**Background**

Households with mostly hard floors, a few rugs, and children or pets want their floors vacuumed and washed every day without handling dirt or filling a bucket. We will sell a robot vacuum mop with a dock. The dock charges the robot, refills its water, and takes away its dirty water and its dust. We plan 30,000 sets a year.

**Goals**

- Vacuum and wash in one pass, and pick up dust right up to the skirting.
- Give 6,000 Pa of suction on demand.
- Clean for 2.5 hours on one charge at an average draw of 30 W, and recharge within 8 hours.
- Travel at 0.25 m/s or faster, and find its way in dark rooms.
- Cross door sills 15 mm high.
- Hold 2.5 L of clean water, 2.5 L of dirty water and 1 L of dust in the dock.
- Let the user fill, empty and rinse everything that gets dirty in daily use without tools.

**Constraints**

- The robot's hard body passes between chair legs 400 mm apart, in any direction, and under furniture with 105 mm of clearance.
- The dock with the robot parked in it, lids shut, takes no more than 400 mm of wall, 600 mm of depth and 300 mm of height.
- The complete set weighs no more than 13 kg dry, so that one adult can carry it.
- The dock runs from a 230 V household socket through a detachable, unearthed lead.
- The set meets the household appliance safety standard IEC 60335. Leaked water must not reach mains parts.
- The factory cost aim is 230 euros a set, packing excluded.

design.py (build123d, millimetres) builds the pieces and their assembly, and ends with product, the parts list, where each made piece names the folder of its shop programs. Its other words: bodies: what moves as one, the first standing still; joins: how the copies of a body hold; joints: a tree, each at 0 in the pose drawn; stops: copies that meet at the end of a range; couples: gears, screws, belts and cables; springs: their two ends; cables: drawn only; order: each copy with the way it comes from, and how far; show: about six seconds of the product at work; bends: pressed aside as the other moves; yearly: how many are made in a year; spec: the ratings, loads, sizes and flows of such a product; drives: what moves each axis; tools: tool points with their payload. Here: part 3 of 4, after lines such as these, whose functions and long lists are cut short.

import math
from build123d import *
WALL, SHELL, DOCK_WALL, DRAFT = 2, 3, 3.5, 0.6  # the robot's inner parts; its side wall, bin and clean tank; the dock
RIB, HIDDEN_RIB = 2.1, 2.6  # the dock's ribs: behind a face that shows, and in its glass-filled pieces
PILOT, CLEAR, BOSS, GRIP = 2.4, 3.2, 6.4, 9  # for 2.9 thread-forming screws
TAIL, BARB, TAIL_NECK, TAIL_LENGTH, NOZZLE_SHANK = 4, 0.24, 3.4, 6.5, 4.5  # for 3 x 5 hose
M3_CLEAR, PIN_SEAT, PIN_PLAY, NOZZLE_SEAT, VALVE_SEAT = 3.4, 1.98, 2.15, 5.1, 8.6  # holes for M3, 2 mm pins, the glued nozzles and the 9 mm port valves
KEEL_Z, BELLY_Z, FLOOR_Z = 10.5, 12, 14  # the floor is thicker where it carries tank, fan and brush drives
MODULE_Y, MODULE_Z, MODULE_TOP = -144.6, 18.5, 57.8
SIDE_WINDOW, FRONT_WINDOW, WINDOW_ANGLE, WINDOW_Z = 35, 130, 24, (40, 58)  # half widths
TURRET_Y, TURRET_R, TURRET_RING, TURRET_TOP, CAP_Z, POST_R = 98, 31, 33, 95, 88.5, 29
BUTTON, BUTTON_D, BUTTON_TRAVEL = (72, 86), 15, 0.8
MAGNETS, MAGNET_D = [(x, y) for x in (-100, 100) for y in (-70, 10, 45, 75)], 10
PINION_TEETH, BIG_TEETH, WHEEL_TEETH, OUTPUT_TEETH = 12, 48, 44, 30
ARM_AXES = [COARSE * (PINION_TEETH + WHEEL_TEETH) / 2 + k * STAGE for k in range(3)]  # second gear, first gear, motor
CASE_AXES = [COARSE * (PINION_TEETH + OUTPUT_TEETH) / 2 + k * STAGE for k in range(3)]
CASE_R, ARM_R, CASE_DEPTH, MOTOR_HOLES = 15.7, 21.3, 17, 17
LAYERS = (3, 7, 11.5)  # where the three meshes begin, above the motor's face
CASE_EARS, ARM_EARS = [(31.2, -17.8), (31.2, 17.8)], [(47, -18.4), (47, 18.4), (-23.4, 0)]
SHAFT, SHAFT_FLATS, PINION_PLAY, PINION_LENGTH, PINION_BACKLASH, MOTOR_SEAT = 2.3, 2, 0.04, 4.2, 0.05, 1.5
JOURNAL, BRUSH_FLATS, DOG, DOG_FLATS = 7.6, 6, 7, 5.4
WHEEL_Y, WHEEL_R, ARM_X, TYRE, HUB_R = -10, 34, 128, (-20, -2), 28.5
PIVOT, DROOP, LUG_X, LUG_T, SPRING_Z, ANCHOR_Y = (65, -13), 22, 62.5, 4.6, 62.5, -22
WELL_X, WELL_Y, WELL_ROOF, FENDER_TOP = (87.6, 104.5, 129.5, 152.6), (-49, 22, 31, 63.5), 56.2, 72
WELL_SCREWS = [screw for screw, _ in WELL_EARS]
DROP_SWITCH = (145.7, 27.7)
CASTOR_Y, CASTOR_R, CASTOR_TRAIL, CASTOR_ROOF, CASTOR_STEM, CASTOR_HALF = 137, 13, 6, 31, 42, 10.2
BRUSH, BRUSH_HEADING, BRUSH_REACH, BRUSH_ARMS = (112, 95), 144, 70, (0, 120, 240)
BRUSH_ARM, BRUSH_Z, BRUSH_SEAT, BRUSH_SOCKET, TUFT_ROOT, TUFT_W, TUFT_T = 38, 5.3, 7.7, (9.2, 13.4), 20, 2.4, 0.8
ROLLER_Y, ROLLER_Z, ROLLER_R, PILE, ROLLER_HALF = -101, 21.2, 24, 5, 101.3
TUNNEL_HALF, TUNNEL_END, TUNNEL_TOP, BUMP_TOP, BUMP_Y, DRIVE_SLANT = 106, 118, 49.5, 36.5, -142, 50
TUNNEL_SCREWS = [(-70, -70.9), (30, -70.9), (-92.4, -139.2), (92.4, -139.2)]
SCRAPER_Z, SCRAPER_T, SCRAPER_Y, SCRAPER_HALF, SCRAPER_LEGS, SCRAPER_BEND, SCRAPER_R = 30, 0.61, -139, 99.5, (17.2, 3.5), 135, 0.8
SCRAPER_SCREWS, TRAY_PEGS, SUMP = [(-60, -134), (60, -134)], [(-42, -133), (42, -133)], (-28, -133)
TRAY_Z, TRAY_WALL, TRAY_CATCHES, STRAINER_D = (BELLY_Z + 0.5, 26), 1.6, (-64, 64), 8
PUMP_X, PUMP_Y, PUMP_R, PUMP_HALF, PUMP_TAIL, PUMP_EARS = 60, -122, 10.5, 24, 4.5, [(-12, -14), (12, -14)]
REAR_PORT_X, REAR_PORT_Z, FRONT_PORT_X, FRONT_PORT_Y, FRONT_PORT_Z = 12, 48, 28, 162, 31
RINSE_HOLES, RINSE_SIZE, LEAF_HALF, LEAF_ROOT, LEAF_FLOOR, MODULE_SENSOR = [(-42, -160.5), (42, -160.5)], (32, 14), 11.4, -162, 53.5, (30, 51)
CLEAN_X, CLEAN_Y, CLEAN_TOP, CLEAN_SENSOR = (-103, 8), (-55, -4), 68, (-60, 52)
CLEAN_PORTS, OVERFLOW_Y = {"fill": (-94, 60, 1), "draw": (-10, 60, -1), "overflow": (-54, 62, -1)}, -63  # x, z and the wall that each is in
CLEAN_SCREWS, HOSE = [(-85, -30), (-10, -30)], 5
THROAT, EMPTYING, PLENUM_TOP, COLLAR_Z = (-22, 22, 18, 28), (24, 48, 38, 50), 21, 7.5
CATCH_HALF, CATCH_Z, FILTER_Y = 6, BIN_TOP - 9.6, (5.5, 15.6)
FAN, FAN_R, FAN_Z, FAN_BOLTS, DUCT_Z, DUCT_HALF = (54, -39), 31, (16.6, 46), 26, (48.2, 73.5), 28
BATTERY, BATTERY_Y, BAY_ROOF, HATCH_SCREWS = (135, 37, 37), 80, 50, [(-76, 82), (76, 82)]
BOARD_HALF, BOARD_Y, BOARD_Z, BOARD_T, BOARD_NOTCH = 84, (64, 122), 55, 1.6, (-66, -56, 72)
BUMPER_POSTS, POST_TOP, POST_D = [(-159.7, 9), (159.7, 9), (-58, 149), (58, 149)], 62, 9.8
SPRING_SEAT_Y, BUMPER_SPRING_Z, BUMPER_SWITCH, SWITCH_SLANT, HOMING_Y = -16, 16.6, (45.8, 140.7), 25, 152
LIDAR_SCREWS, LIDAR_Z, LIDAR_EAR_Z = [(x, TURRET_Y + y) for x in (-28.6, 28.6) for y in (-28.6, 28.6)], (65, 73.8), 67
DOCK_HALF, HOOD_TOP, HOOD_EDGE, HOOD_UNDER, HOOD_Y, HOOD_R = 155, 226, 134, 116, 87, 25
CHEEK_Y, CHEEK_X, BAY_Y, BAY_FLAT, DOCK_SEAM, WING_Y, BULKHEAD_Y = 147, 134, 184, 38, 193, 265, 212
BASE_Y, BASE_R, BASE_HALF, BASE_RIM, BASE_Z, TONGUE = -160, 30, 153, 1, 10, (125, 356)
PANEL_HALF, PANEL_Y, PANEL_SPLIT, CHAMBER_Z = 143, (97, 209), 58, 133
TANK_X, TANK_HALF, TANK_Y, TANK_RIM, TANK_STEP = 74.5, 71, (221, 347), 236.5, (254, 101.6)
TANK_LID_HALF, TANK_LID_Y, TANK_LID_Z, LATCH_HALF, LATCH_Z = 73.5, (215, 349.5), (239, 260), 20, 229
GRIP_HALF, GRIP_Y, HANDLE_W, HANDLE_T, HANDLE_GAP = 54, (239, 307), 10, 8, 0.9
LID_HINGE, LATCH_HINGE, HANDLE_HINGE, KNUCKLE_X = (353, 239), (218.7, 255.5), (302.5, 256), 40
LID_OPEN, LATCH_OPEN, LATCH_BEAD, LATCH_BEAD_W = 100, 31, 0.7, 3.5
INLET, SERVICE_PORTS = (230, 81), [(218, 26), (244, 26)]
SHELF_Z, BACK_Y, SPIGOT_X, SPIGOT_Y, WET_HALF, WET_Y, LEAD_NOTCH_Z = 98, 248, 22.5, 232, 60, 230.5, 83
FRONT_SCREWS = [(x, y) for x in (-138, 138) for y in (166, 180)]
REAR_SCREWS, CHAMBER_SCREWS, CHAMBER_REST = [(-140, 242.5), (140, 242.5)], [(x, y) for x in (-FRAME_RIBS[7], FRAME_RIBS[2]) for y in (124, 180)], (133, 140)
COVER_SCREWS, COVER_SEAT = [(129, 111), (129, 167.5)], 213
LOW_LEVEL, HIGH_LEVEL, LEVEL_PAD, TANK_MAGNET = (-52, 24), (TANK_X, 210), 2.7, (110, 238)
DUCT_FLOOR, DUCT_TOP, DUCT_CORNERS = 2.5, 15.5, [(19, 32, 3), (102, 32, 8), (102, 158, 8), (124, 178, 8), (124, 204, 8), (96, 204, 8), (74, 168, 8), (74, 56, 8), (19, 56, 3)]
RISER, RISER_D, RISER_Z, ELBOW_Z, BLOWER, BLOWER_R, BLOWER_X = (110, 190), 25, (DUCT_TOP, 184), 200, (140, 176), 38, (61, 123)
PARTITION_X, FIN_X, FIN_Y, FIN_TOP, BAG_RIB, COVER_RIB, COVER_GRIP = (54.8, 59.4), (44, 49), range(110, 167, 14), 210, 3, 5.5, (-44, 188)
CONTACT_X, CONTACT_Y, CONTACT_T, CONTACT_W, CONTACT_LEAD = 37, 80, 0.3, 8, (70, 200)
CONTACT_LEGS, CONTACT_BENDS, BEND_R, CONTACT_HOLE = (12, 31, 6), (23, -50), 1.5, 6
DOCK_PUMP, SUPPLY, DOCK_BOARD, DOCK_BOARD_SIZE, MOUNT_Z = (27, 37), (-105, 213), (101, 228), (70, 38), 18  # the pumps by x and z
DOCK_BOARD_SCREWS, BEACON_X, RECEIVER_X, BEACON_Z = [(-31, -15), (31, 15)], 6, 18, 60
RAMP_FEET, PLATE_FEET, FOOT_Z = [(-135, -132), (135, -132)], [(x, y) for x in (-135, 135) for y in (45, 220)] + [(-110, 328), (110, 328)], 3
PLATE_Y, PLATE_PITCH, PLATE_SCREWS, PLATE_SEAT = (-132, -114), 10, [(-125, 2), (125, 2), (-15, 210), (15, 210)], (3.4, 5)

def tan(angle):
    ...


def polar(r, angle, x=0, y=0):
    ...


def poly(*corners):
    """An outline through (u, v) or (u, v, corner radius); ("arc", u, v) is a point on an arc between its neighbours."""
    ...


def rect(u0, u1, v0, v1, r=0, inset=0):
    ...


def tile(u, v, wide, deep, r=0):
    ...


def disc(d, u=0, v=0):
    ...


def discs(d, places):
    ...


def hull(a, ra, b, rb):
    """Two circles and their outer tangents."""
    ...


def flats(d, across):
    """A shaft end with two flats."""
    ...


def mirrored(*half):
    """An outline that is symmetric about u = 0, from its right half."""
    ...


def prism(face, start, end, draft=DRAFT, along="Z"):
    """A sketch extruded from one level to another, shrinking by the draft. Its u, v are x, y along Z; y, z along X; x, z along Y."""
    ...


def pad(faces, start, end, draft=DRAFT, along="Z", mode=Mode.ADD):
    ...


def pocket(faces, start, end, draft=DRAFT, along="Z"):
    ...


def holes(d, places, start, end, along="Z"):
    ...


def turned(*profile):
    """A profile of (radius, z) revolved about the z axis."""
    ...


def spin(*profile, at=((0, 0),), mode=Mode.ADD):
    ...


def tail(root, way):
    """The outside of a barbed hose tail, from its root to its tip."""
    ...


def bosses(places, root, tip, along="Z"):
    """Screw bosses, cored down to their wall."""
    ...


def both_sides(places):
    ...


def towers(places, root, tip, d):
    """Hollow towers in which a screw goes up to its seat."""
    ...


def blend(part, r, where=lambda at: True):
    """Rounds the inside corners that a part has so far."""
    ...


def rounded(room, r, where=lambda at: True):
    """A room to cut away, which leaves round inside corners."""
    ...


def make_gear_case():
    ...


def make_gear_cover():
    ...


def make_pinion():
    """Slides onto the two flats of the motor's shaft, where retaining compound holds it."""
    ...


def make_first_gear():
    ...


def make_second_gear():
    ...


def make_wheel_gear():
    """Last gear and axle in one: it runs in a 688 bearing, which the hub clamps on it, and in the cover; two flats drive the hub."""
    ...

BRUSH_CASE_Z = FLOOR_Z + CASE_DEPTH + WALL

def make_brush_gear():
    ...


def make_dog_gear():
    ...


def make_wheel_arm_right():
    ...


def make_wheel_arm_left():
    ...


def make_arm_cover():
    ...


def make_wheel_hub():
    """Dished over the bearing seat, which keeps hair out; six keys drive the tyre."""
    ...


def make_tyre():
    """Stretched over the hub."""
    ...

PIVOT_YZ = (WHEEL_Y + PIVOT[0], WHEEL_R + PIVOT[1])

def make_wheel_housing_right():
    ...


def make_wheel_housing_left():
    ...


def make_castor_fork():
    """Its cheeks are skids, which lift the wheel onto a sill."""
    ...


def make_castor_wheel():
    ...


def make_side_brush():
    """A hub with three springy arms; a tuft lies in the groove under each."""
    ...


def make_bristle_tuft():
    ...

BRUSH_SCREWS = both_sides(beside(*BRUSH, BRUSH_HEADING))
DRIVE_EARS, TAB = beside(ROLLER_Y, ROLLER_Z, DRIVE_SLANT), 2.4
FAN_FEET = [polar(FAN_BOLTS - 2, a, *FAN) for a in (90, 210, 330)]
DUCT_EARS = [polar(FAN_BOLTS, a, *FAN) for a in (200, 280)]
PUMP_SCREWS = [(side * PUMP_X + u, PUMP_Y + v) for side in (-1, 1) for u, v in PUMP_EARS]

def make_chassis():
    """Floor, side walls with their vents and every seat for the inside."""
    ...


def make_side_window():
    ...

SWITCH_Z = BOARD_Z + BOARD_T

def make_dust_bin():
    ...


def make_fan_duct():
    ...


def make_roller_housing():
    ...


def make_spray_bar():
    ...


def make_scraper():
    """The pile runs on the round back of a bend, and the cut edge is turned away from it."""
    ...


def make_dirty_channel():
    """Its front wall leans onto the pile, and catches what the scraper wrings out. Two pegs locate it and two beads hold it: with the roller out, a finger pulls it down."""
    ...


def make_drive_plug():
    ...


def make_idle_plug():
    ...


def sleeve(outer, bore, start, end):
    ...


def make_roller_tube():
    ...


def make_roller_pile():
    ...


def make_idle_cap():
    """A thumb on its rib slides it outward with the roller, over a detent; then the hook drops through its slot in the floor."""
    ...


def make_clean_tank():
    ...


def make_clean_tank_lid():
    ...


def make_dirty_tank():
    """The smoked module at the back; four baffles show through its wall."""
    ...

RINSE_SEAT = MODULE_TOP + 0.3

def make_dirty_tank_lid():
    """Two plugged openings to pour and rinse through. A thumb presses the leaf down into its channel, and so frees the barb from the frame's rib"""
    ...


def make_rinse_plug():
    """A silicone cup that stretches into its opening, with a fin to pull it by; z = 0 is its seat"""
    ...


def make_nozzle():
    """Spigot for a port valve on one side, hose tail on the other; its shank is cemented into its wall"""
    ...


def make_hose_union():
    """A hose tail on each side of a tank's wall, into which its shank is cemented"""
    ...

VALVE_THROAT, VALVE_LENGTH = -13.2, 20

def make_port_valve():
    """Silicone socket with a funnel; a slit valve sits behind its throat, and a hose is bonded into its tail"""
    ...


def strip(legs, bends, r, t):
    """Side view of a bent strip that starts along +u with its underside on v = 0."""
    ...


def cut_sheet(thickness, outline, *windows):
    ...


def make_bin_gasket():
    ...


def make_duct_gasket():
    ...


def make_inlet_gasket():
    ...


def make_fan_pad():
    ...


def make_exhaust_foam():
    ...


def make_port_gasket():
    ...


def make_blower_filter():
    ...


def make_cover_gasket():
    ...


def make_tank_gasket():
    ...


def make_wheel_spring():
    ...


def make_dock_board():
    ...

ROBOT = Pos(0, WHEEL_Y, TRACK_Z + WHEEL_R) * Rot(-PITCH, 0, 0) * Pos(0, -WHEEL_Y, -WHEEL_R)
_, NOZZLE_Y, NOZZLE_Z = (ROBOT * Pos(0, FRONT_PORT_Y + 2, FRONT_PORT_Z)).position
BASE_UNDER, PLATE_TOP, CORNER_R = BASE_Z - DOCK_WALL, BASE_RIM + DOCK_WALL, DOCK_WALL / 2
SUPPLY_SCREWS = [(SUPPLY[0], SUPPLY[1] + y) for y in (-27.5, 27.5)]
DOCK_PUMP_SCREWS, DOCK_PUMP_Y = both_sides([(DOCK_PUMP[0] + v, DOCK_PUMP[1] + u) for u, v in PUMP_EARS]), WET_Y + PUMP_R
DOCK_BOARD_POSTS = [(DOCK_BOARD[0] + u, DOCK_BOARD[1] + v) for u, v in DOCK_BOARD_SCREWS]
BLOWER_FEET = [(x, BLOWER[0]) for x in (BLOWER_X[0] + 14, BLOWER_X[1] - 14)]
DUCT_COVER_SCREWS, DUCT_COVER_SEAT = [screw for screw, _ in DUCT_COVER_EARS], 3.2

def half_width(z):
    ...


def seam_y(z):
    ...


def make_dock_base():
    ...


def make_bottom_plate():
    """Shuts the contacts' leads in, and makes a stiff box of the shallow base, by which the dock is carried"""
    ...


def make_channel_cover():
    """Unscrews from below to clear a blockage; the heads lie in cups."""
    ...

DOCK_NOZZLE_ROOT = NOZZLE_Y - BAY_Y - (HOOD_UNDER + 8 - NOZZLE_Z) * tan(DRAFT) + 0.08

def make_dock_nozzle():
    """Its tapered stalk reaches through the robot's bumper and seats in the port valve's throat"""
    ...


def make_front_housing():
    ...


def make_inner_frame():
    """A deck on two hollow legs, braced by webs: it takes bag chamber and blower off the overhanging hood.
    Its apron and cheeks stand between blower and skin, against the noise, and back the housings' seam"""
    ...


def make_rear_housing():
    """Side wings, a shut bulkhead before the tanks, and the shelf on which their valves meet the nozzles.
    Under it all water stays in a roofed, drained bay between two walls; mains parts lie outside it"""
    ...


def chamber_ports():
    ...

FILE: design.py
def make_bag_chamber():
    """The hood's top rim, and under it a room for the bag and one for the blower"""
    seat, half, floor, hook = HOOD_TOP - DOCK_WALL, DOCK_HALF - DOCK_WALL - 0.4, CHAMBER_Z + DOCK_WALL, BULKHEAD_Y + DOCK_WALL + 0.3
    outlets = [tile(x, 113, 3.5, 20, 1) for x in range(68, 118, 7)] + [tile(x, 164, 3.5, 16, 1) for x in range(68, 118, 7)]

    def opening(t):
        return mirrored((PANEL_HALF - t, PANEL_Y[0] + t, 14 - t), (PANEL_HALF - t, PANEL_Y[1] - t, 5))

    with BuildPart() as p:
        pad(opening(0), seat, CHAMBER_Z)
        pocket(opening(DOCK_WALL), seat, floor)
        pad(rect(*PARTITION_X, PANEL_Y[0] + 2.2, PANEL_Y[1] - 2.2), floor, seat)
        blend(p.part, CORNER_R)
        fillet(p.edges().group_by(Axis.Z)[0], 4)
        rim = prism(mirrored((half, HOOD_Y + DOCK_WALL + 0.3, HOOD_R - DOCK_WALL), (half, hook - 0.6), (147, hook - 0.6), (147, hook + 2.4)), HOOD_TOP, seat) - prism(opening(-0.5), HOOD_TOP, seat)
        add([rim, prism(mirrored((PANEL_HALF + DOCK_WALL, PANEL_Y[0] - DOCK_WALL, 17), (PANEL_HALF + DOCK_WALL, BULKHEAD_Y - 0.3, 5)), seat, seat - 2.5, 0) - prism(opening(1), seat, seat - 2.5, 0)])
        pad(rect(-145, 145, hook, hook + 2.3), seat, seat - 2.8, 0)
        # ribs leave the air a way round the bag, and fins hold it off the filter
        pad([rect(3 - PANEL_HALF, PARTITION_X[0] + 1, y - HIDDEN_RIB / 2, y + HIDDEN_RIB / 2) for y in range(117, 200, 14)], floor, floor + BAG_RIB)
        pad([rect(x - 1.5, x + 1.5, y, y + way * 5.3) for x in range(-124, 33, 15) for y, way in ((PANEL_Y[0] + 2.5, 1), (PANEL_Y[1] - 2.5, -1))], floor, FIN_TOP)
        pad([rect(2.5 - PANEL_HALF, 10 - PANEL_HALF, y - 1.5, y + 1.5) for y in range(117, 200, 14)], floor, FIN_TOP)
        pad([rect(*FIN_X, y - 1.4, y + 1.4) for y in FIN_Y], floor, FIN_TOP)
        towers(COVER_SCREWS, CHAMBER_Z, COVER_SEAT, 10.8)
        pocket([disc(RISER_D + 0.7, *RISER), *discs(CLEAR + 0.1, CHAMBER_SCREWS), *discs(M3_CLEAR + 0.1, BLOWER_FEET), disc(9, 83, 192), *outlets], floor + 0.01, CHAMBER_Z)
        add(chamber_ports(), mode=Mode.SUBTRACT)
    return p.part


def panel_plan(side, t, gap):
    split = PANEL_SPLIT + side * gap
    return poly((split, PANEL_Y[0] + t, 0.5), (side * (PANEL_HALF - t), PANEL_Y[0] + t, 14 - t), (side * (PANEL_HALF - t), PANEL_Y[1] - t, 5), (split, PANEL_Y[1] - t, 0.5))


def top_panel(side, gap, rebate=0):
    """One of the hood's two flush panels; its lip plugs the room below."""
    seat = HOOD_TOP - DOCK_WALL
    pad(panel_plan(side, 0, 0.3), seat + rebate, HOOD_TOP)
    pad(panel_plan(side, 3.7, gap), seat + rebate, seat - 4)
    pocket(panel_plan(side, 3.7 + RIB, gap + RIB), seat - 4, seat)


def make_bag_cover():
    """Ribbed against the suction, which draws it onto its gasket; two wells at the back give finger and thumb a grip"""
    seat, (x, y) = HOOD_TOP - DOCK_WALL, COVER_GRIP
    with BuildPart() as p:
        top_panel(-1, 3.6, 0.7)
        pad([rect(u - RIB / 2, u + RIB / 2, PANEL_Y[0] + 4.5, PANEL_Y[1] - 4.5) for u in range(x - 80, 50, 10)], seat, seat - COVER_RIB)
        pad([rect(4.5 - PANEL_HALF, PANEL_SPLIT - 4.5, v - RIB / 2, v + RIB / 2) for v in range(117, 190, 20)], seat, seat - COVER_RIB)
        pad(tile(x, y, 42, 24, 1), seat, seat - COVER_RIB - 0.3)
        pocket([tile(x + u, y, 17.5, 20, 2) for u in (-10, 10)], HOOD_TOP, seat - COVER_RIB + 1.7)
    return p.part


def make_blower_cover():
    """Screwed from below, since mains parts lie under it"""
    with BuildPart() as p:
        top_panel(1, 1.5)
        pad([rect(x - RIB / 2, x + RIB / 2, PANEL_Y[0] + 4.5, PANEL_Y[1] - 4.5) for x in range(72, 121, 16)] + [rect(PANEL_SPLIT + 2.5, PANEL_HALF - 4.5, y - RIB / 2, y + RIB / 2) for y in range(123, 190, 30)],
            HOOD_TOP - DOCK_WALL, HOOD_TOP - DOCK_WALL - 4)
        bosses(COVER_SCREWS, HOOD_TOP - DOCK_WALL, COVER_SEAT)
    return p.part


def make_dust_riser():
    return sleeve(RISER_D, RISER_D - 3, *RISER_Z)


ELBOW_REACH = RISER[0] - PANEL_SPLIT + 8.5


def elbow_bores():
    r = RISER_D / 2
    down = turned((0, -24), (r + 0.28, -24), (r + 0.15, RISER_Z[1] - ELBOW_Z), (r - 1, RISER_Z[1] - ELBOW_Z), (r - 1.3, 0), (0, 0))
    return down.moved(Rot(Z=90)), prism(disc(RISER_D + 0.6), -ELBOW_REACH, r - 0.5, along="X")


def make_dust_elbow():
    end = RISER_D / 2 + 2.5
    with BuildPart() as p:
        pad(disc(RISER_D + 4), -ELBOW_REACH, RISER_D / 2 + 3, 0, "X")
        pad(poly((-70, -20), (end - 0.4, -20), (end, -1), (end, 1), (end - 0.4, 20), (-70, 20)), -20, 20, 0, mode=Mode.INTERSECT)
        pad(disc(RISER_D + 3.4).moved(Rot(Z=90)), -24, 0, 0)
        add(list(elbow_bores()), mode=Mode.SUBTRACT)
    return p.part


def dock_tank(side):
    """2.6 L up to the waste tank's sensor, 3 L to the brim: a tall rear leg, and a step over the shelf. Its valve lies toward the dock's middle, so it seats on its own side only."""
    def body(t):
        step = rounded(prism(rect(-90, 90, 200, TANK_STEP[0] + 1 + t), 0, TANK_STEP[1] + t), CORNER_R + t, lambda at: at.Y > TANK_STEP[0] - 2 and at.Z > TANK_STEP[1] - 1)
        return prism(rect(-TANK_HALF, TANK_HALF, *TANK_Y, 6.2 - t / 2, t), TANK_RIM, BASE_Z + t) - step

    (y, z), valve = LID_HINGE, (side * (SPIGOT_X - TANK_X), SPIGOT_Y)
    lean = LID_OPEN - 90 - DRAFT
    horn = z + (y - TANK_LID_Y[1]) / math.cos(math.radians(lean)) - 7 * tan(lean)  # the open lid lies on it
    with BuildPart() as p:
        add(body(0))
        pad(rect(-TANK_HALF - 2, TANK_HALF + 2, TANK_Y[0] - 3, TANK_Y[1] + 2, 6), TANK_RIM - 2.5, TANK_RIM, 0)
        pad(poly(*[(TANK_Y[0] - 3 + u, TANK_RIM - 2.5 - v) for u, v in ((0, 0), (0.3, LATCH_BEAD), (0.6, LATCH_BEAD), (1.3, 0))]), -LATCH_HALF, LATCH_HALF, 0, "X")  # the latch clicks over it
        for s in (-1, 1):  # hinge lugs
            gusset = prism(poly((TANK_Y[1] - 1, z - 34), (y + 7, horn - 2), (TANK_Y[1] - 1, horn - 2)), s * 20, s * 60, 0, "X")
            add(gusset & prism(rect(s * (KNUCKLE_X - 3.4), s * (KNUCKLE_X - 0.6), TANK_Y[1] - 5, y + 10), TANK_RIM - 0.5, z - 40))
            pad(poly((TANK_Y[1] + 1, z - 5), (y + 1, z - 4.4), (y + 7, horn - 2), (y + 7, horn), (y, z + 3), ("arc", *polar(3, 150, y, z)), (y - 3, z - 1.5), (y - 3, TANK_RIM), (TANK_Y[1] + 1, TANK_RIM)), s * (KNUCKLE_X - 5), s * KNUCKLE_X, 0, "X")
        add(rounded(body(DOCK_WALL), CORNER_R, lambda at: at.Z < TANK_RIM - 1), mode=Mode.SUBTRACT)
        holes(VALVE_SEAT, [valve], TANK_STEP[1], TANK_STEP[1] + 2.2)
        pocket(disc(11.4, *valve), TANK_STEP[1] + DOCK_WALL + CORNER_R, TANK_STEP[1] + 2.2)
        if side > 0:  # its magnet tells the dock that the waste tank is in
            holes(MAGNET_D + 0.2, [(TANK_MAGNET[0] - TANK_X, TANK_MAGNET[1])], TANK_STEP[1], TANK_STEP[1] + 1.05)
        holes(PIN_SEAT, [LID_HINGE], -KNUCKLE_X, KNUCKLE_X, "X")
    return p.part


def make_clean_water_tank():
    return dock_tank(-1)


def make_waste_water_tank():
    return dock_tank(1)


def lid_pin_bores():
    """Core pins from the sides; they leave small holes in the skirt, which vent the tank"""
    return [[prism(disc(PIN_SEAT, *HANDLE_HINGE), side * (GRIP_HALF - 1), side * 120, 0, "X"), prism(disc(PIN_PLAY, *LID_HINGE), side * KNUCKLE_X, side * 120, 0, "X")] for side in (-1, 1)], prism(disc(PIN_SEAT, *LATCH_HINGE), -LATCH_HALF - 4, 120, 0, "X")


def make_tank_lid():
    (y0, y1), (z0, z1), half, t = TANK_LID_Y, TANK_LID_Z, TANK_LID_HALF, DOCK_WALL
    ledge, floor, notch, finger, near = z1 - HANDLE_T - 0.2, z0 + 5, LATCH_HALF + 0.3, GRIP_HALF - HANDLE_W - 1, GRIP_Y[0] + HANDLE_W + 1
    with BuildPart() as p:
        pad(mirrored((notch, TANK_Y[0], 0.4), (notch, y0, 0.8), (half, y0, 6), (half, y1, 6)), z0, z1)
        pocket(rect(-half + t, half - t, TANK_Y[0] + t, y1 - t, 3), z0, z1 - t)
        pad(rect(-GRIP_HALF, GRIP_HALF, *GRIP_Y, 4.5, -t), z1 - t, floor - t)
        pocket(mirrored((finger + t, near - t, 7.5), (finger + t, GRIP_Y[1] + 5), (GRIP_HALF + 5, GRIP_Y[1] + 5), (GRIP_HALF + 5, GRIP_Y[0] - 5)), floor - t, ledge - t)
        blend(p.part, CORNER_R)
        rooms = [(rect(side * (notch + 2.4), side * (half - 3), y0 + 2.2, TANK_Y[0], 1.3), z0, z1 - 2.2) for side in (-1, 1)] + [(rect(-GRIP_HALF, GRIP_HALF, *GRIP_Y, 1.2), z1, ledge)]
        add([rounded(prism(face, mouth, end), 1, lambda at: abs(at.Z - end) < 0.1) for face, mouth, end in rooms], mode=Mode.SUBTRACT)
        add(rounded(prism(rect(-finger, finger, near, GRIP_Y[1] - 0.2, 4), z1, floor), CORNER_R, lambda at: at.Z < ledge), mode=Mode.SUBTRACT)
        y, z = LID_HINGE
        for side in (-1, 1):
            pad(poly((y1 - 1, z), (y - 3, z), ("arc", y, z - 3), (y + 3, z), (y1 + 0.5, z + 15), (y1 - 1, z + 15)), side * (KNUCKLE_X + 0.3), side * (KNUCKLE_X + 5), 0, "X")
            pad([rect(side * x, side * (x + RIB), GRIP_Y[1] + 1, y1 - 1) for x in (KNUCKLE_X - 4.5, KNUCKLE_X + 1.5)], z1 - t, z0 + 3.6)  # webs behind stop and knuckle
        sides, latch = lid_pin_bores()
        add([*sides[0], *sides[1], latch], mode=Mode.SUBTRACT)
    return p.part


def make_lid_liner():
    """Welded into the lid: it keeps splashes out of the hollow and backs the gasket; a pinhole vents the tank"""
    z, (y0, y1), t = TANK_LID_Z[0], (TANK_Y[0], TANK_LID_Y[1]), DOCK_WALL
    with BuildPart() as p:
        pad(rect(-TANK_LID_HALF, TANK_LID_HALF, y0, y1, 3, t + 0.05), z, z + t)
        pad(rect(-TANK_HALF, TANK_HALF, *TANK_Y, 4, t + 0.8), z, z - 2, 30)
        pocket(rect(-TANK_HALF, TANK_HALF, *TANK_Y, 2.5, 2 * t), z + t, z + 5 - t, 30)
        holes(1.5, [(0, y1 - 14)], z - 2, z + t)
    return p.part


def make_tank_latch():
    """Its hook lies straight under its pin, so the load doesn't open it; a bead at each end clicks behind the rim's, against the gasket."""
    (y, z), front, hook = LATCH_HINGE, TANK_LID_Y[0], TANK_RIM - 2.5 - LATCH_BEAD
    with BuildPart() as p:
        pad(poly((front, LATCH_Z), (front + 2, LATCH_Z), (front + 5.6, hook - 0.8), (front + 5.6, hook), (front + 2.2, hook), (front + 2.2, z + 2.6), (front + 4, z + 2.6), (front + 4, z + 4.4), (front + 0.2, z + 4.4)), -LATCH_HALF, LATCH_HALF, 0, "X")
        for side in (-1, 1):
            pad(poly((front + 1, z - 2.2), (y, z - 2.1), ("arc", y + 2.1, z), (y, z + 2.1), (y, z + 3), (front + 1, z + 3)), side * (LATCH_HALF - 3.5), side * LATCH_HALF, 0, "X")
            pad(poly((front + 3.9, hook), (front + 4.6, hook + LATCH_BEAD), (front + 4.9, hook + LATCH_BEAD), (front + 5.6, hook)), side * (LATCH_HALF - LATCH_BEAD_W), side * LATCH_HALF, 0, "X")
        holes(PIN_PLAY, [LATCH_HINGE], -LATCH_HALF, LATCH_HALF, "X")
    return p.part


def make_tank_handle():
    (y, z), half, front = HANDLE_HINGE, GRIP_HALF - HANDLE_GAP, GRIP_Y[0] + HANDLE_GAP

    def bail(t, end):
        return mirrored((half - t, front + t, 2.5), (half - t, end), (half - HANDLE_W + t, end), (half - HANDLE_W + t, front + HANDLE_W - t, 4 + t))

    with BuildPart() as p:
        pad(bail(0, y + 5), z - 4.2, z + 4)
        pad(poly((front - 1, z - 4.2), (y, z - 4), ("arc", y + 4, z), (y, z + 4), (front - 1, z + 4)), -60, 60, 0, "X", Mode.INTERSECT)
        add(rounded(prism(bail(2.5, y + 2), z - 4.2, z + 1.6), 1.25, lambda at: at.Z > z - 4), mode=Mode.SUBTRACT)
        holes(PIN_PLAY, [HANDLE_HINGE], -60, 60, "X")
    return p.part

def make_dock_contact():
    with BuildPart() as p:
        pad(strip(CONTACT_LEGS, CONTACT_BENDS, BEND_R, CONTACT_T), -CONTACT_W / 2, CONTACT_W / 2, 0, "Y")
        holes(CLEAR, [(CONTACT_HOLE, 0)], 0, CONTACT_T)
    return p.part



MOTORS = {"wheel": (24.4, 30.8, 4), "brush": (24.4, 19, 0), "roller": (27.7, 38, 0)}  # can across and long, encoder


def motor(name):
    d, length, encoder = MOTORS[name]
    with BuildPart() as p:
        spin((SHAFT / 2 + 0.05, 1.8), (3.15, 1.8), (3.15, 0), (d / 2, 0, 0.8), (d / 2, -length), (0, -length), (0, 1 - length), (1.05, 1 - length), (1.05, 3 - length), (0.37 * d, 3 - length), (0.37 * d, -3), (SHAFT / 2 + 0.05, -3))
        if encoder:
            pad(disc(20), -length, -length - 1.2, 0)
            pad(disc(13), -length - 1.2, -length - encoder, 0)
        holes(2.5, [(0, y * MOTOR_HOLES / 2) for y in (-1, 1)], 0, -2.8)
    return p.part


def rotor(name):
    d, length, _ = MOTORS[name]
    with BuildPart() as p:
        spin((0, 1.2 - length), (1, 1.2 - length), (1, 3.2 - length), (0.35 * d, 3.2 - length), (0.35 * d, -3.2), (SHAFT / 2, -3.2), (SHAFT / 2, LAYERS[0] - 0.3), (0, LAYERS[0] - 0.3))
        pad(flats(SHAFT, SHAFT_FLATS), LAYERS[0] - 0.3, 7, 0)
    return p.part


def make_wheel_motor():
    return motor("wheel")


def make_wheel_rotor():
    return rotor("wheel")


def make_brush_motor():
    return motor("brush")


def make_brush_rotor():
    return rotor("brush")


def make_roller_motor():
    return motor("roller")


def make_roller_rotor():
    return rotor("roller")


def make_fan():
    low, high = FAN_Z
    feet, ears = ([(x - FAN[0], y - FAN[1]) for x, y in places] for places in (FAN_FEET, DUCT_EARS))
    with BuildPart() as p:
        pad([disc(2 * FAN_R), rect(0, 46, -30, -12)], low, high, 0)
        pad(discs(7, ears), high, DUCT_Z[0], 0)
        spin((0, low + 2), (2.05, low + 2), (2.05, 32), (22.5, 32), (22.5, high - 1.5), (13, high - 1.5), (13, high), (0, high), mode=Mode.SUBTRACT)
        pocket(rect(0, 46, -21, -13.5), 32, high - 1.5, 0)
        pocket(rect(27, 46, -28.5, -13.5), low + 1.5, high - 1.5, 0)
        holes(3, feet, low, low + 7)
        holes(3, ears, DUCT_Z[0], DUCT_Z[0] - 9)
    return p.part


def make_impeller():
    with BuildPart() as p:
        spin((0, FAN_Z[0] + 2.2), (2, FAN_Z[0] + 2.2), (2, 32.2), (21.5, 32.2), (21.5, 33.6), (5, 33.6), (0, 39))
        pad([poly(polar(9, a), ("arc", *polar(15, a + 20)), polar(21.4, a + 48), polar(21.4, a + 51), ("arc", *polar(15, a + 25)), polar(9, a + 8)) for a in range(0, 360, 40)], 33.6, 43.5, 0)
    return p.part


def make_lidar():
    ears, (low, high) = [(x, y - TURRET_Y) for x, y in LIDAR_SCREWS], LIDAR_Z
    with BuildPart() as p:
        pad([disc(68), hull((0, 0), 14, (-44, 0), 10)], low, high, 0)
        pad([hull((0, 0), 6, ear, 4) for ear in ears], low, LIDAR_EAR_Z, 0)
        pad(disc(16, -44, 0), low, low - 3.5, 0)  # the belt motor
        holes(CLEAR, ears, low, LIDAR_EAR_Z)
        spin((0, low + 1.5), (13.1, low + 1.5), (13.1, high - 3), (12.1, high - 3), (12.1, high), (0, high), mode=Mode.SUBTRACT)
    return p.part


def make_lidar_head():
    low, high = LIDAR_Z
    with BuildPart() as p:
        spin((0, low + 1.6), (13, low + 1.6), (13, high - 3.1), (12, high - 3.1), (12, high + 0.5), (26.4, high + 0.5), (26.4, TURRET_TOP - 2.5), (0, TURRET_TOP - 2.5))
        holes(6, [(x, 85.2) for x in (-11, 11)], 19, 30, "Y")  # laser and line sensor
    return p.part


def make_battery():
    length, wide, high = BATTERY
    with BuildPart() as p:
        pad(rect(-wide / 2, wide / 2, 0, high, 9), -length / 2, length / 2, 0, "X")
    return p.part


def pump(side):
    """Feet on z = 0; it is clipped into its bracket with the hose tails toward either side."""
    with BuildPart() as p:
        pad(disc(2 * PUMP_R, 0, PUMP_R), side * PUMP_HALF, side * 4, 0, "X")
        pad(disc(2 * PUMP_R - 2, 0, PUMP_R), side * 4, -side * PUMP_HALF, 0, "X")
        add([turned((0, 0), *tail(0, 1), (0, TAIL_LENGTH)).moved(Pos(side * PUMP_HALF, y, PUMP_R) * Rot(0, side * 90, 0)) for y in (-PUMP_TAIL, PUMP_TAIL)])
        pad(rect(-16, 16, PUMP_EARS[0][1] - 3.5, 3, 2), 0, WALL, 0)
        holes(CLEAR, PUMP_EARS, 0, WALL)
    return p.part


def make_microswitch():
    """Lying flat, its lever toward +y."""
    return cut_sheet(5.8, tile(0, 0, 12.8, 6.5), *discs(2, [(-3.25, 0), (3.25, 0)]))


def switch_lever(reach):
    with BuildPart() as p:
        pad(poly((-6, 3.25), (-5.2, 3.25), (-5.2, 3.6), (reach, 7.2), (reach - 0.1, 7.5), (-6, 3.7)), 1, 5.2, 0)
    return p.part


def sensor(height):
    with BuildPart() as p:
        pad(tile(0, 0, 10, 7, 1), FLOOR_Z, height + 5, 0)
        pad(tile(0, 0, 6.85, 3.85), BELLY_Z + 0.2, FLOOR_Z, 0)
    return p.part


def make_cliff_sensor():
    return sensor(sum(WINDOW_Z) / 2)


def make_wall_sensor():
    return sensor(28)


def make_carpet_sensor():
    with BuildPart() as p:
        spin((0, BELLY_Z), (4.93, BELLY_Z), (4.93, FLOOR_Z), (6, FLOOR_Z), (6, 23), (0, 23))
    return p.part


def make_level_sensor():
    return cut_sheet(2.5, tile(0, 0, 14, 10, 1))


def make_hall_switch():
    return cut_sheet(2.5, tile(0, 0, 12, 8, 1))


def make_homing_sensor():
    """Two receivers either side of a blind, and an emitter between them."""
    with BuildPart() as p:
        pad(tile(0, 0, 16, 8, 1), 0, 21, 0)
        holes(4, [(x, 16) for x in (-5, 0, 5)], 4, 3, "Y")
        holes(2, [(-3.25, 0), (3.25, 0)], 0, 6)
    return p.part


def make_slit_valve():
    with BuildPart() as p:
        spin((0, -0.9), (1.7, -0.5), (1.7, 0), (2.5, 0), (2.5, -1.6), (1.9, -1.6), (1.9, -0.9), (0, -1.3))
    return p.part


def make_blanking_plug():
    with BuildPart() as p:
        spin((0, -2.2), (3.2, -2.2), (4.4, 0), (6, 0), (6, -1.2), (4.5, -1.2), (4.5, -4.2), (5, -4.2), (4.2, -6), (3, -6), (3, -3.6), (0, -3.6))
    return p.part


def make_hose_clip():
    """Crimped round its hose, behind the barb."""
    with BuildPart() as p:
        pad([disc(6), tile(0, 3.4, 2.6, 2, 0.5)], 0, 3, 0)
        pocket([disc(HOSE), tile(0, 3.5, 1.6, 0.8)], 0, 3, 0)
    return p.part


def make_strainer():
    """A frame whose four windows carry 0.5 mm mesh; the mesh is not drawn"""
    with BuildPart() as p:
        pad(disc(STRAINER_D), 0, 14, 0)
        holes(STRAINER_D - 1.6, [(0, 0)], 0, 14)
        pocket([tile(0, 0, 10, 3.6), tile(0, 0, 3.6, 10)], 1, 12.5, 0)
    return p.part


def make_speaker():
    with BuildPart() as p:
        spin((0, 0), (8, 0), (8, 2), (12, 3), (12, 5), (10.5, 5), (4, 3.5), (0, 4))
    return p.part


def make_tact_switch():
    with BuildPart() as p:
        pad(tile(0, 0, 6, 6), 0, 3.6, 0)
        holes(3.6, [(0, 0)], 3.6, 2)
    return p.part


def make_tact_plunger():
    with BuildPart() as p:
        pad(disc(3.5), 2 + BUTTON_TRAVEL, 5, 0)
    return p.part


def make_filter():
    back, face = FILTER_Y
    with BuildPart() as p:
        pad(rect(-79.4, 79.4, 47, 73.2, 2), back, face, 0, "Y")
        pocket(rect(-76, 76, 49.5, 70.7), back, back + 2.6, 0, "Y")
        pocket([poly((x, face + 0.1), (x + 2.6, face - 5.5), (x + 5.2, face + 0.1)) for x in range(-74, 72, 6)], 49.5, 70.7, 0)
    return p.part


def make_blower():
    (x0, x1), floor = BLOWER_X, CHAMBER_Z + DOCK_WALL
    with BuildPart() as p:
        pad(disc(2 * BLOWER_R, *BLOWER), x0, x0 + 26, 0, "X")
        pad(disc(58, *BLOWER), x0 + 26, x1, 0, "X")
        pad([tile(*at, 12, 22, 2) for at in BLOWER_FEET], floor, BLOWER[1] - 18, 0)
        holes(28, [BLOWER], x0, x0 + 14, "X")
        holes(3, BLOWER_FEET, floor, floor + 9)
    return p.part


def make_dust_bag():
    """It lies on the chamber's ribs; only its neck reaches past the fins, to the elbow."""
    floor, top, end, neck = CHAMBER_Z + DOCK_WALL + BAG_RIB, HOOD_TOP - DOCK_WALL - COVER_RIB - 0.5, FIN_X[0] - 0.5, PANEL_SPLIT - 6.5
    body, collar = (PANEL_Y[0] + 8, PANEL_Y[1] - 8, floor, top), (RISER[1] - 18, PANEL_Y[1] - 4.3, ELBOW_Z - 18, top)
    with BuildPart() as p:
        pad(rect(*body, 2), -132, end, 0, "X")
        pad(rect(*collar, 2), end - 4, neck, 0, "X")
        pocket(rect(*body, 1, 1), -131, end - 1, 0, "X")
        pocket(rect(*collar, 1, 1), end - 3, neck - 2, 0, "X")
        holes(RISER_D + 3.3, [(RISER[1], ELBOW_Z)], neck - 3, neck, "X")
    return p.part


def make_power_supply():
    ears = [(0, y - SUPPLY[1]) for _, y in SUPPLY_SCREWS]
    with BuildPart() as p:
        pad(tile(0, 0, 78, 46, 2), 0, 30, 0)
        pad(hull(ears[0], 4.5, ears[1], 4.5), 0, WALL, 0)
        holes(CLEAR, ears, 0, WALL)
    return p.part


def make_mains_inlet():
    """IEC 60320 C18, 10 A, snap-in: the bezel's back is x = 0, and two barbs spring out behind the wall."""
    with BuildPart() as p:
        pad(tile(0, 0, 27, 19.4, 2), 0, 22, 0, "X")
        pad(tile(0, 0, 30.4, 22.4, 2.5), -1, 0, 0, "X")
        pad([poly((3.2, side * 9.2), (3.2, side * 10.5), (9, side * 9.2)) for side in (-1, 1)], -4, 4, 0, "Y")
        pocket(mirrored((12.2, -8.2, 2), (12.2, 3, 1), (7, 8.2, 1)), -1, 16.5, 0, "X")
        pad([tile(y, -2, 2, 4) for y in (-7, 7)], 16.5, 4.5, 0, "X")
    return p.part


def make_beacon():
    with BuildPart() as p:
        spin((0, 0), (2.9, 0), (2.9, 1), (2.5, 1), (2.5, 6.1), ("arc", 1.77, 7.87), (0, 8.6))
        pad([tile(x, 0, 0.5, 0.5) for x in (-1.27, 1.27)], 0, -4, 0)
    return p.part


def screw(d, length, head, high, point):
    """Pan head with a cross recess."""
    with BuildPart() as p:
        spin((0, -length), (point[0], -length), (d / 2, point[1] - length), (d / 2, 0), (head / 2, 0), (head / 2, 0.55 * high), (0.32 * head, high), (0, high))
        pocket([tile(0, 0, 0.5 * head, 0.6), tile(0, 0, 0.6, 0.5 * head)], high, 0.4 * high, 0)
    return p.part


def make_screw():
    return screw(2.9, 9.5, 5.5, 2.4, (0.3, 2.3))


def make_short_screw():
    return screw(2.9, 6.5, 5.5, 2.4, (0.3, 2.3))


def make_long_screw():
    return screw(2.9, 13, 5.5, 2.4, (0.3, 2.3))


def make_motor_screw():
    return screw(2.5, 4, 5, 2.1, (0.95, 0.3))


def make_machine_screw():
    return screw(3, 10, 5.6, 2.4, (1.2, 0.3))


def make_magnet():
    with BuildPart() as p:
        pad(disc(MAGNET_D), 0, 1, 0)
        chamfer(p.edges().filter_by(GeomType.CIRCLE), 0.15)
    return p.part


def dowel(d, length):
    """A pin; its knurled end, 0.2 larger, bites into its moulded seat and is drawn plain"""
    with BuildPart() as p:
        spin((0, 0), (0.4 * d, 0), (d / 2, 0.1 * d), (d / 2, length - 0.1 * d), (0.4 * d, length), (0, length))
    return p.part


def make_o_ring():
    with BuildPart() as p:
        Torus(DOG / 2 + 0.75, 0.75)
    return p.part


def make_foot():
    with BuildPart() as p:
        spin((0, 0), (5, 0), (4.2, -3), (0, -3))
    return p.part


# Where the groups stand

def frame(origin, z, x=None):
    return Plane(origin, x_dir=x, z_dir=z).location


def facing(places, z, way=1, base=ROBOT):
    """Screws, sensors or magnets at plan positions on one level; way -1 turns them over."""
    return [base * Pos(x, y, z) * Rot(90 - 90 * way, 0, 0) for x, y in places]


SIDES, ROOM = (-1, 1), Location()
X, Y, Z = (1, 0, 0), (0, 1, 0), (0, 0, 1)
ARMS = [ROBOT * frame((s * ARM_X, WHEEL_Y, WHEEL_R), (s, 0, 0), Y) for s in SIDES]
BRUSH_CASES = [ROBOT * frame((s * BRUSH[0], BRUSH[1], BRUSH_CASE_Z), (0, 0, -1), (*polar(1, 90 + s * (BRUSH_HEADING - 90)), 0)) for s in SIDES]
ROLLER_CASE = ROBOT * frame((-TUNNEL_HALF, ROLLER_Y, ROLLER_Z), (-1, 0, 0), (0, *polar(1, DRIVE_SLANT)))
TRAINS = [(case, ARM_AXES) for case in ARMS] + [(case, CASE_AXES) for case in (*BRUSH_CASES, ROLLER_CASE)]
SECOND, FIRST, MOTOR = ([case * Pos(axes[k], 0, 0) for case, axes in TRAINS] for k in range(3))
MESHED = Rot(Z=180 / PINION_TEETH)
BRUSH_TURN = 7 * 360 / OUTPUT_TEETH  # whole teeth, so that the arms lie inside the dock's bay
BRUSH_GEARS = [case * Rot(Z=s * BRUSH_TURN) for s, case in zip(SIDES, BRUSH_CASES)]
BRUSHES = [gear * Pos(Z=BRUSH_CASE_Z) * Rot(180, 0, 0) for gear in BRUSH_GEARS]
ROLLER = ROBOT * frame((0, ROLLER_Y, ROLLER_Z), X, (0, *polar(1, DRIVE_SLANT)))
IDLE_END = ROLLER * Pos(Z=ROLLER_HALF + 1.5) * Rot(180, 0, 0)
CASTOR = ROBOT * Pos(0, CASTOR_Y, 0)
CASTOR_AXLE = CASTOR * frame((0, -CASTOR_TRAIL, CASTOR_R), X)
PIVOTS = [ROBOT * frame((s * WELL_X[0], *PIVOT_YZ), (s, 0, 0)) for s in SIDES]
WHEEL_SPRINGS = [ROBOT * frame((s * (ARM_X + 6), ANCHOR_Y + 2, SPRING_Z), Y) for s in SIDES]
BUMPER_SPRINGS = [ROBOT * frame((x, SPRING_SEAT_Y, BUMPER_SPRING_Z), Y) for x, _ in BUMPER_POSTS[:2]]
SWITCH = ROBOT * Pos(*BUTTON, SWITCH_Z)
TURRET = ROBOT * Pos(0, TURRET_Y, 0)
TANKS = [Pos(s * TANK_X, 0, 0) for s in SIDES]
SPIGOT_Z, LEAN = TANK_STEP[1] - 3.2, tan(DRAFT)
SPIGOTS = [Pos(s * SPIGOT_X, SPIGOT_Y, SPIGOT_Z) for s in SIDES]
DOCK_NOZZLES = [frame((s * FRONT_PORT_X, NOZZLE_Y, NOZZLE_Z), (0, -1, 0)) for s in SIDES]
DOCK_PUMPS = [frame((s * DOCK_PUMP[0], DOCK_PUMP_Y, DOCK_PUMP[1]), (0, -1, 0), (0, 0, -s)) for s in SIDES]
DOCK_TAIL_Z = DOCK_PUMP[1] + PUMP_HALF
CLIPS = ([place * Pos(Z=DOCK_NOZZLE_ROOT - NOZZLE_SHANK - 3.2) for place in DOCK_NOZZLES] + [place * Pos(Z=-NOZZLE_SHANK - 3.2) for place in SPIGOTS]
         + [Pos(s * DOCK_PUMP[0] + u, WET_Y, DOCK_TAIL_Z + 0.2) for s in SIDES for u in (-PUMP_TAIL, PUMP_TAIL)])
VALVES = ([place * Pos(Z=2) * Rot(180, 0, 0) for place in SPIGOTS] + [ROBOT * frame((s * REAR_PORT_X, MODULE_Y + 1.1, REAR_PORT_Z), Y) for s in SIDES]
          + [ROBOT * frame((s * FRONT_PORT_X, FRONT_PORT_Y, FRONT_PORT_Z), Y) for s in SIDES])
UNIONS = [ROBOT * frame((x, CLEAN_Y[wall > 0] - 0.02 * wall, z), (0, wall, 0)) for x, z, wall in CLEAN_PORTS.values()]
LEVELS = [frame((LOW_LEVEL[0], BACK_Y + DOCK_WALL + 0.03, LOW_LEVEL[1]), Y, X), frame((HIGH_LEVEL[0], BULKHEAD_Y + DOCK_WALL + LEVEL_PAD + 0.03, HIGH_LEVEL[1]), Y, X),
          ROBOT * frame((CLEAN_SENSOR[0], CLEAN_Y[1] + 0.03 - (CLEAN_TOP - CLEAN_SENSOR[1]) * LEAN, CLEAN_SENSOR[1]), (0, 1, -LEAN), X)]
TANK_SWITCH_Z = SHELF_Z - DOCK_WALL + 0.67 - (TANK_MAGNET[1] - seam_y(0) + 1) * LEAN


def facing_module(x, z):
    """A sensor on the roller housing's rear plate."""
    return ROBOT * frame((x, BUMP_Y + 0.37 + (z - BUMP_TOP) * LEAN, z), (0, -1, LEAN), X)


def lever_switch(x, y, z, tip, slant=0):
    """A microswitch on its pegs, the lever's tip toward +x or -x."""
    return ROBOT * Pos(x, y, z + 2.9) * Rot(Z=slant) * Rot(0, 90 - 90 * tip, 0) * Pos(Z=-2.9)


DROP_SWITCHES = [lever_switch(s * DROP_SWITCH[0], DROP_SWITCH[1], WELL_ROOF + WALL, -s) for s in SIDES]
BUMPER_SWITCHES = [lever_switch(s * BUMPER_SWITCH[0], BUMPER_SWITCH[1], FLOOR_Z, s, -s * SWITCH_SLANT) for s in SIDES]
TAB_SCREWS = [ROBOT * frame((TAB - TUNNEL_HALF - (z - 2 - FLOOR_Z) * tan(DRAFT), y, z), X) for y, z in DRIVE_EARS]

if __name__ == "__main__":
    tapping, long_screw, motor_screw, machine_screw = make_screw(), make_long_screw(), make_motor_screw(), make_machine_screw()
    first_gear, second_gear, pinion, gear_pin, hinge_pin = make_first_gear(), make_second_gear(), make_pinion(), dowel(2, 18), dowel(2, 14)
    gear_case, gear_cover, arm_cover, wheel_gear, hub, tyre = make_gear_case(), make_gear_cover(), make_arm_cover(), make_wheel_gear(), make_wheel_hub(), make_tyre()
    nozzle, valve, microswitch, magnet, level_sensor = make_nozzle(), make_port_valve(), make_microswitch(), make_magnet(), make_level_sensor()
    side_brush, side_window, cliff_sensor, ring_gasket, foot = make_side_brush(), make_side_window(), make_cliff_sensor(), make_inlet_gasket(), make_foot()
    tank_lid, latch, handle, short_screw, hall_switch, diode = make_tank_lid(), make_tank_latch(), make_tank_handle(), make_short_screw(), make_hall_switch(), make_beacon()
    tuft, slit_valve, clip, union = make_bristle_tuft(), make_slit_valve(), make_hose_clip(), make_hose_union()
    assembly = Compound(children=[
        ROOM * make_dock_base(),  # Dock base-1
        ROOM * make_channel_cover(),  # Channel cover-1
        *[place * short_screw for place in facing(DUCT_COVER_SCREWS, DUCT_COVER_SEAT, -1, ROOM)],  # Channel screw
        ROOM * make_bottom_plate(),  # Bottom plate-1
        *[place * short_screw for place in facing(PLATE_SCREWS, PLATE_SEAT[0], -1, ROOM)],  # Plate screw
        *[place * foot for place in facing(RAMP_FEET + PLATE_FEET, FOOT_Z, 1, ROOM)],  # Foot
        Pos(Z=DUCT_TOP) * make_port_gasket(),  # Port gasket-1
        *[Pos(s * CONTACT_X, CONTACT_Y - CONTACT_HOLE, BASE_Z) * Rot(Z=90) * make_dock_contact() for s in SIDES],  # Dock contact
        *[place * short_screw for place in facing(both_sides([(CONTACT_X, CONTACT_Y)]), BASE_Z + CONTACT_T, 1, ROOM)],  # Contact screw
        Pos(*SUPPLY, MOUNT_Z) * make_power_supply(),  # Power supply-1
        Pos(*DOCK_BOARD, MOUNT_Z) * make_dock_board(),  # Dock board-1
        DOCK_PUMPS[0] * pump(1),  # Refill pump-1
        DOCK_PUMPS[1] * pump(-1),  # Drain pump-1
        *[place * tapping for place in facing(SUPPLY_SCREWS, MOUNT_Z + WALL, 1, ROOM) + facing(DOCK_BOARD_POSTS, MOUNT_Z + BOARD_T, 1, ROOM)],  # Mounting screw
        *[place * tapping for pump_place in DOCK_PUMPS for place in facing(PUMP_EARS, WALL, 1, pump_place)],  # Mounting screw
        *[place * clip for place in CLIPS],  # Hose clip
        Pos(*RISER) * make_dust_riser(),  # Dust riser-1
        ROOM * make_front_housing(),  # Front housing-1
        ROOM * make_rear_housing(),  # Rear housing-1
        ROOM * make_inner_frame(),  # Inner frame-1
        *[place * long_screw for place in facing(FRONT_SCREWS, BASE_UNDER, -1, ROOM)],  # Leg screw
        *[place * tapping for place in facing(REAR_SCREWS, BASE_UNDER, -1, ROOM)],  # Housing screw
        *[place * make_dock_nozzle() for place in DOCK_NOZZLES],  # Dock nozzle
        *[place * nozzle for place in SPIGOTS],  # Nozzle
        *[frame((s * BEACON_X, BAY_Y + DOCK_WALL + 1.8, BEACON_Z), (0, -1, 0)) * diode for s in SIDES],  # Beacon
        frame((RECEIVER_X, BAY_Y + DOCK_WALL + 1.8, BEACON_Z), (0, -1, 0)) * diode,  # Receiver-1
        Pos(-half_width(INLET[1] + 11), *INLET) * make_mains_inlet(),  # Mains inlet-1
        *[frame((-half_width(z) - 1.2 + (y - DOCK_SEAM) * tan(DRAFT), y, z), (-1, 0, 0)) * make_blanking_plug() for y, z in SERVICE_PORTS],  # Blanking plug
        *[place * level_sensor for place in LEVELS[:2]],  # Level sensor
        frame((*TANK_MAGNET, TANK_SWITCH_Z), (0, -LEAN, -1), X) * hall_switch,  # Hall switch-1
        ROOM * make_bag_chamber(),  # Bag chamber-1
        *[place * long_screw for place in facing(CHAMBER_SCREWS, CHAMBER_Z + DOCK_WALL, 1, ROOM)],  # Chamber screw
        ROOM * make_blower(),  # Blower-1
        *[place * machine_screw for place in facing(BLOWER_FEET, CHAMBER_Z, -1, ROOM)],  # Blower screw, nylon patch
        frame((BLOWER_X[0], *BLOWER), (-1, 0, 0)) * ring_gasket,  # Inlet gasket-1
        frame((PARTITION_X[0] - 0.1, BLOWER[0] - 3, CHAMBER_Z + DOCK_WALL + BAG_RIB + 36), (-1, 0, 0), Y) * make_blower_filter(),  # Blower filter-1
        Pos(*RISER, ELBOW_Z) * make_dust_elbow(),  # Dust elbow-1
        ROOM * make_dust_bag(),  # Dust bag-1
        Pos(Z=HOOD_TOP - DOCK_WALL) * make_cover_gasket(),  # Cover gasket-1
        ROOM * make_bag_cover(),  # Bag cover-1
        ROOM * make_blower_cover(),  # Blower cover-1
        *[place * tapping for place in facing(COVER_SCREWS, COVER_SEAT - WALL, -1, ROOM)],  # Cover screw
        TANKS[0] * make_clean_water_tank(),  # Clean water tank-1
        TANKS[1] * make_waste_water_tank(),  # Waste water tank-1
        Pos(*TANK_MAGNET, TANK_STEP[1] + 0.03) * magnet,  # Tank magnet-1
        *[place * valve for place in VALVES],  # Port valve
        *[place * Pos(Z=VALVE_THROAT) * slit_valve for place in VALVES],  # Slit valve
        *[place * Pos(Z=TANK_RIM) * make_tank_gasket() for place in TANKS],  # Tank gasket
        *[place * tank_lid for place in TANKS],  # Tank lid
        *[place * make_lid_liner() for place in TANKS],  # Lid liner
        *[place * latch for place in TANKS],  # Tank latch
        *[place * handle for place in TANKS],  # Tank handle
        *[place * frame((s * (KNUCKLE_X - 5), *LID_HINGE), (s, 0, 0)) * dowel(2, 10) for place in TANKS for s in SIDES],  # Lid pin
        *[place * frame((s * (GRIP_HALF - HANDLE_W - 0.2), *HANDLE_HINGE), (s, 0, 0)) * hinge_pin for place in TANKS for s in SIDES],  # Handle pin
        *[place * frame((-22.5, *LATCH_HINGE), X) * dowel(2, 45) for place in TANKS],  # Latch pin

        ROBOT * make_chassis(),  # Chassis-1
        ROBOT * make_wheel_housing_left(),  # Wheel housing left-1
        ROBOT * make_wheel_housing_right(),  # Wheel housing right-1
        *[place * tapping for place in facing(both_sides(WELL_SCREWS), BELLY_Z - WALL, -1)],  # Module screw
        ARMS[0] * make_wheel_arm_left(),  # Wheel arm left-1
        ARMS[1] * make_wheel_arm_right(),  # Wheel arm right-1
        *[place * arm_cover for place in ARMS],  # Arm cover
        *[screw_place * tapping for place in ARMS for screw_place in facing(ARM_EARS, CASE_DEPTH + WALL, 1, place)],  # Arm screw
        *[place * dowel(4, 65) for place in PIVOTS],  # Pivot pin
        *[place * make_wheel_spring() for place in WHEEL_SPRINGS],  # Wheel spring
        *[place * microswitch for place in DROP_SWITCHES],  # Drop switch
        *[place * switch_lever(6) for place in DROP_SWITCHES],  # Drop lever
        *[place * Pos(Z=-11) * sleeve(16, 10.7, 0, 5) for place in ARMS],  # Wheel bearing outer
        *[place * Pos(Z=-11) * sleeve(10.6, 8, 0, 5) for place in ARMS],  # Wheel bearing inner
        *[place * wheel_gear for place in ARMS],  # Wheel gear
        *[place * hub for place in ARMS],  # Wheel hub
        *[place * tyre for place in ARMS],  # Tyre
        *[place * Pos(Z=-18) * Rot(180, 0, 0) * tapping for place in ARMS],  # Hub screw
        *[place * gear_case for place in (*BRUSH_CASES, ROLLER_CASE)],  # Gear case
        *[place * gear_cover for place in (*BRUSH_CASES, ROLLER_CASE)],  # Gear cover
        *[place * Pos(Z=0.5) * gear_pin for pair in zip(SECOND, FIRST) for place in pair],  # Gear pin
        *[place * MESHED * second_gear for place in SECOND],  # Second gear
        *[place * MESHED * first_gear for place in FIRST],  # First gear
        *[place * MESHED * Pos(Z=LAYERS[0] - 0.3) * pinion for place in MOTOR],  # Pinion
        *[place * Pos(0, s * MOTOR_HOLES / 2, MOTOR_SEAT) * motor_screw for place in MOTOR for s in SIDES],  # Motor screw, thread lock
        *[place * make_wheel_motor() for place in MOTOR[:2]],  # Wheel motor
        *[place * MESHED * make_wheel_rotor() for place in MOTOR[:2]],  # Wheel rotor
        *[place * make_brush_motor() for place in MOTOR[2:4]],  # Brush motor
        *[place * MESHED * make_brush_rotor() for place in MOTOR[2:4]],  # Brush rotor
        MOTOR[4] * make_roller_motor(),  # Roller motor-1
        MOTOR[4] * MESHED * make_roller_rotor(),  # Roller rotor-1
        *[place * long_screw for place in facing(BRUSH_SCREWS, BELLY_Z, -1)],  # Brush case screw
        *[place * make_brush_gear() for place in BRUSH_GEARS],  # Brush gear
        *[place * side_brush for place in BRUSHES],  # Side brush
        *[place * Rot(Z=arm) * tuft for place in BRUSHES for arm in BRUSH_ARMS],  # Bristle tuft
        *[place * tapping for place in facing(both_sides([BRUSH]), BRUSH_SEAT, -1)],  # Brush screw
        CASTOR * make_castor_fork(),  # Castor fork-1
        CASTOR_AXLE * make_castor_wheel(),  # Castor wheel-1
        CASTOR_AXLE * Pos(Z=-10) * dowel(3, 20),  # Castor pin-1
        CASTOR * Pos(Z=CASTOR_STEM) * sleeve(9, 4.3, 0, 0.8),  # Castor washer-1
        CASTOR * Pos(Z=CASTOR_STEM + 0.8) * tapping,  # Castor screw-1

        ROBOT * make_roller_housing(),  # Roller housing-1
        *[place * tapping for place in facing(TUNNEL_SCREWS, BELLY_Z, -1)],  # Tunnel screw
        ROLLER_CASE * Pos(Z=-0.85) * make_o_ring(),  # Dog seal-1
        ROLLER_CASE * make_dog_gear(),  # Dog gear-1
        *[place * tapping for place in facing(CASE_EARS, CASE_DEPTH + WALL, 1, ROLLER_CASE) + TAB_SCREWS],  # Roller case screw
        ROLLER * make_roller_tube(),  # Roller tube-1
        ROLLER * make_roller_pile(),  # Roller pile-1
        ROLLER * Pos(Z=-ROLLER_HALF - 1.5) * make_drive_plug(),  # Drive plug-1
        IDLE_END * make_idle_plug(),  # Idle plug-1
        IDLE_END * sleeve(11, 7, 0, 5),  # Roller bearing outer-1
        IDLE_END * sleeve(6.9, 5, 0, 5),  # Roller bearing inner-1
        ROBOT * make_idle_cap(),  # Idle cap-1
        ROBOT * make_spray_bar(),  # Spray bar-1
        ROBOT * Pos(0, SCRAPER_Y, SCRAPER_Z) * Rot(Z=90) * make_scraper(),  # Scraper-1
        ROBOT * make_dirty_channel(),  # Dirty channel-1
        ROBOT * Pos(*SUMP, TRAY_Z[0] + TRAY_WALL - 0.4) * make_strainer(),  # Strainer-1
        *[place * tapping for place in facing(SCRAPER_SCREWS, SCRAPER_Z, -1)],  # Scraper screw
        ROBOT * Pos(-PUMP_X, PUMP_Y, TUNNEL_TOP) * pump(1),  # Dosing pump-1
        ROBOT * Pos(PUMP_X, PUMP_Y, TUNNEL_TOP) * pump(-1),  # Waste pump-1

        *[place * tapping for place in facing(PUMP_SCREWS, TUNNEL_TOP + WALL)],  # Pump screw
        *[ROBOT * frame((s * REAR_PORT_X, BUMP_Y + 0.5, REAR_PORT_Z), (0, -1, 0)) * nozzle for s in SIDES],  # Nozzle
        *[place * level_sensor for place in (LEVELS[2], facing_module(-MODULE_SENSOR[0], MODULE_SENSOR[1]))],  # Level sensor
        facing_module(MODULE_SENSOR[0], REAR_PORT_Z) * hall_switch,  # Hall switch-2
        ROBOT * make_clean_tank(),  # Clean tank-1
        ROBOT * make_clean_tank_lid(),  # Clean tank lid-1
        *[place * union for place in UNIONS],  # Hose union
        *[place * tapping for place in facing(CLEAN_SCREWS, BELLY_Z, -1)],  # Tank screw
        ROBOT * make_dirty_tank(),  # Dirty tank-1
        ROBOT * make_dirty_tank_lid(),  # Dirty tank lid-1
        *[place * make_rinse_plug() for place in facing(RINSE_HOLES, RINSE_SEAT)],  # Rinse plug
        ROBOT * frame((MODULE_SENSOR[0], MODULE_Y - 0.97, REAR_PORT_Z), Y) * magnet,  # Tank magnet-2

        ROBOT * Pos(*FAN, FLOOR_Z) * make_fan_pad(),  # Fan pad-1
        ROBOT * Pos(*FAN) * make_fan(),  # Fan-1
        ROBOT * Pos(*FAN) * make_impeller(),  # Impeller-1
        ROBOT * Pos(*FAN, FAN_Z[1]) * ring_gasket,  # Inlet gasket-2
        ROBOT * make_fan_duct(),  # Fan duct-1
        *[place * machine_screw for place in facing(FAN_FEET, BELLY_Z, -1) + facing(DUCT_EARS, DUCT_Z[0] + WALL)],  # Fan screw, nylon patch
        ROBOT * frame((FAN[0], 0, sum(DUCT_Z) / 2), Y, X) * make_duct_gasket(),  # Duct gasket-1
        ROBOT * frame((FAN[0] + 46, FAN[1] - 21.5, FLOOR_Z + 17), X, Y) * make_exhaust_foam(),  # Exhaust foam-1
        ROBOT * Pos(Z=PLENUM_TOP) * make_bin_gasket(),  # Bin gasket-1
        ROBOT * make_dust_bin(),  # Dust bin-1
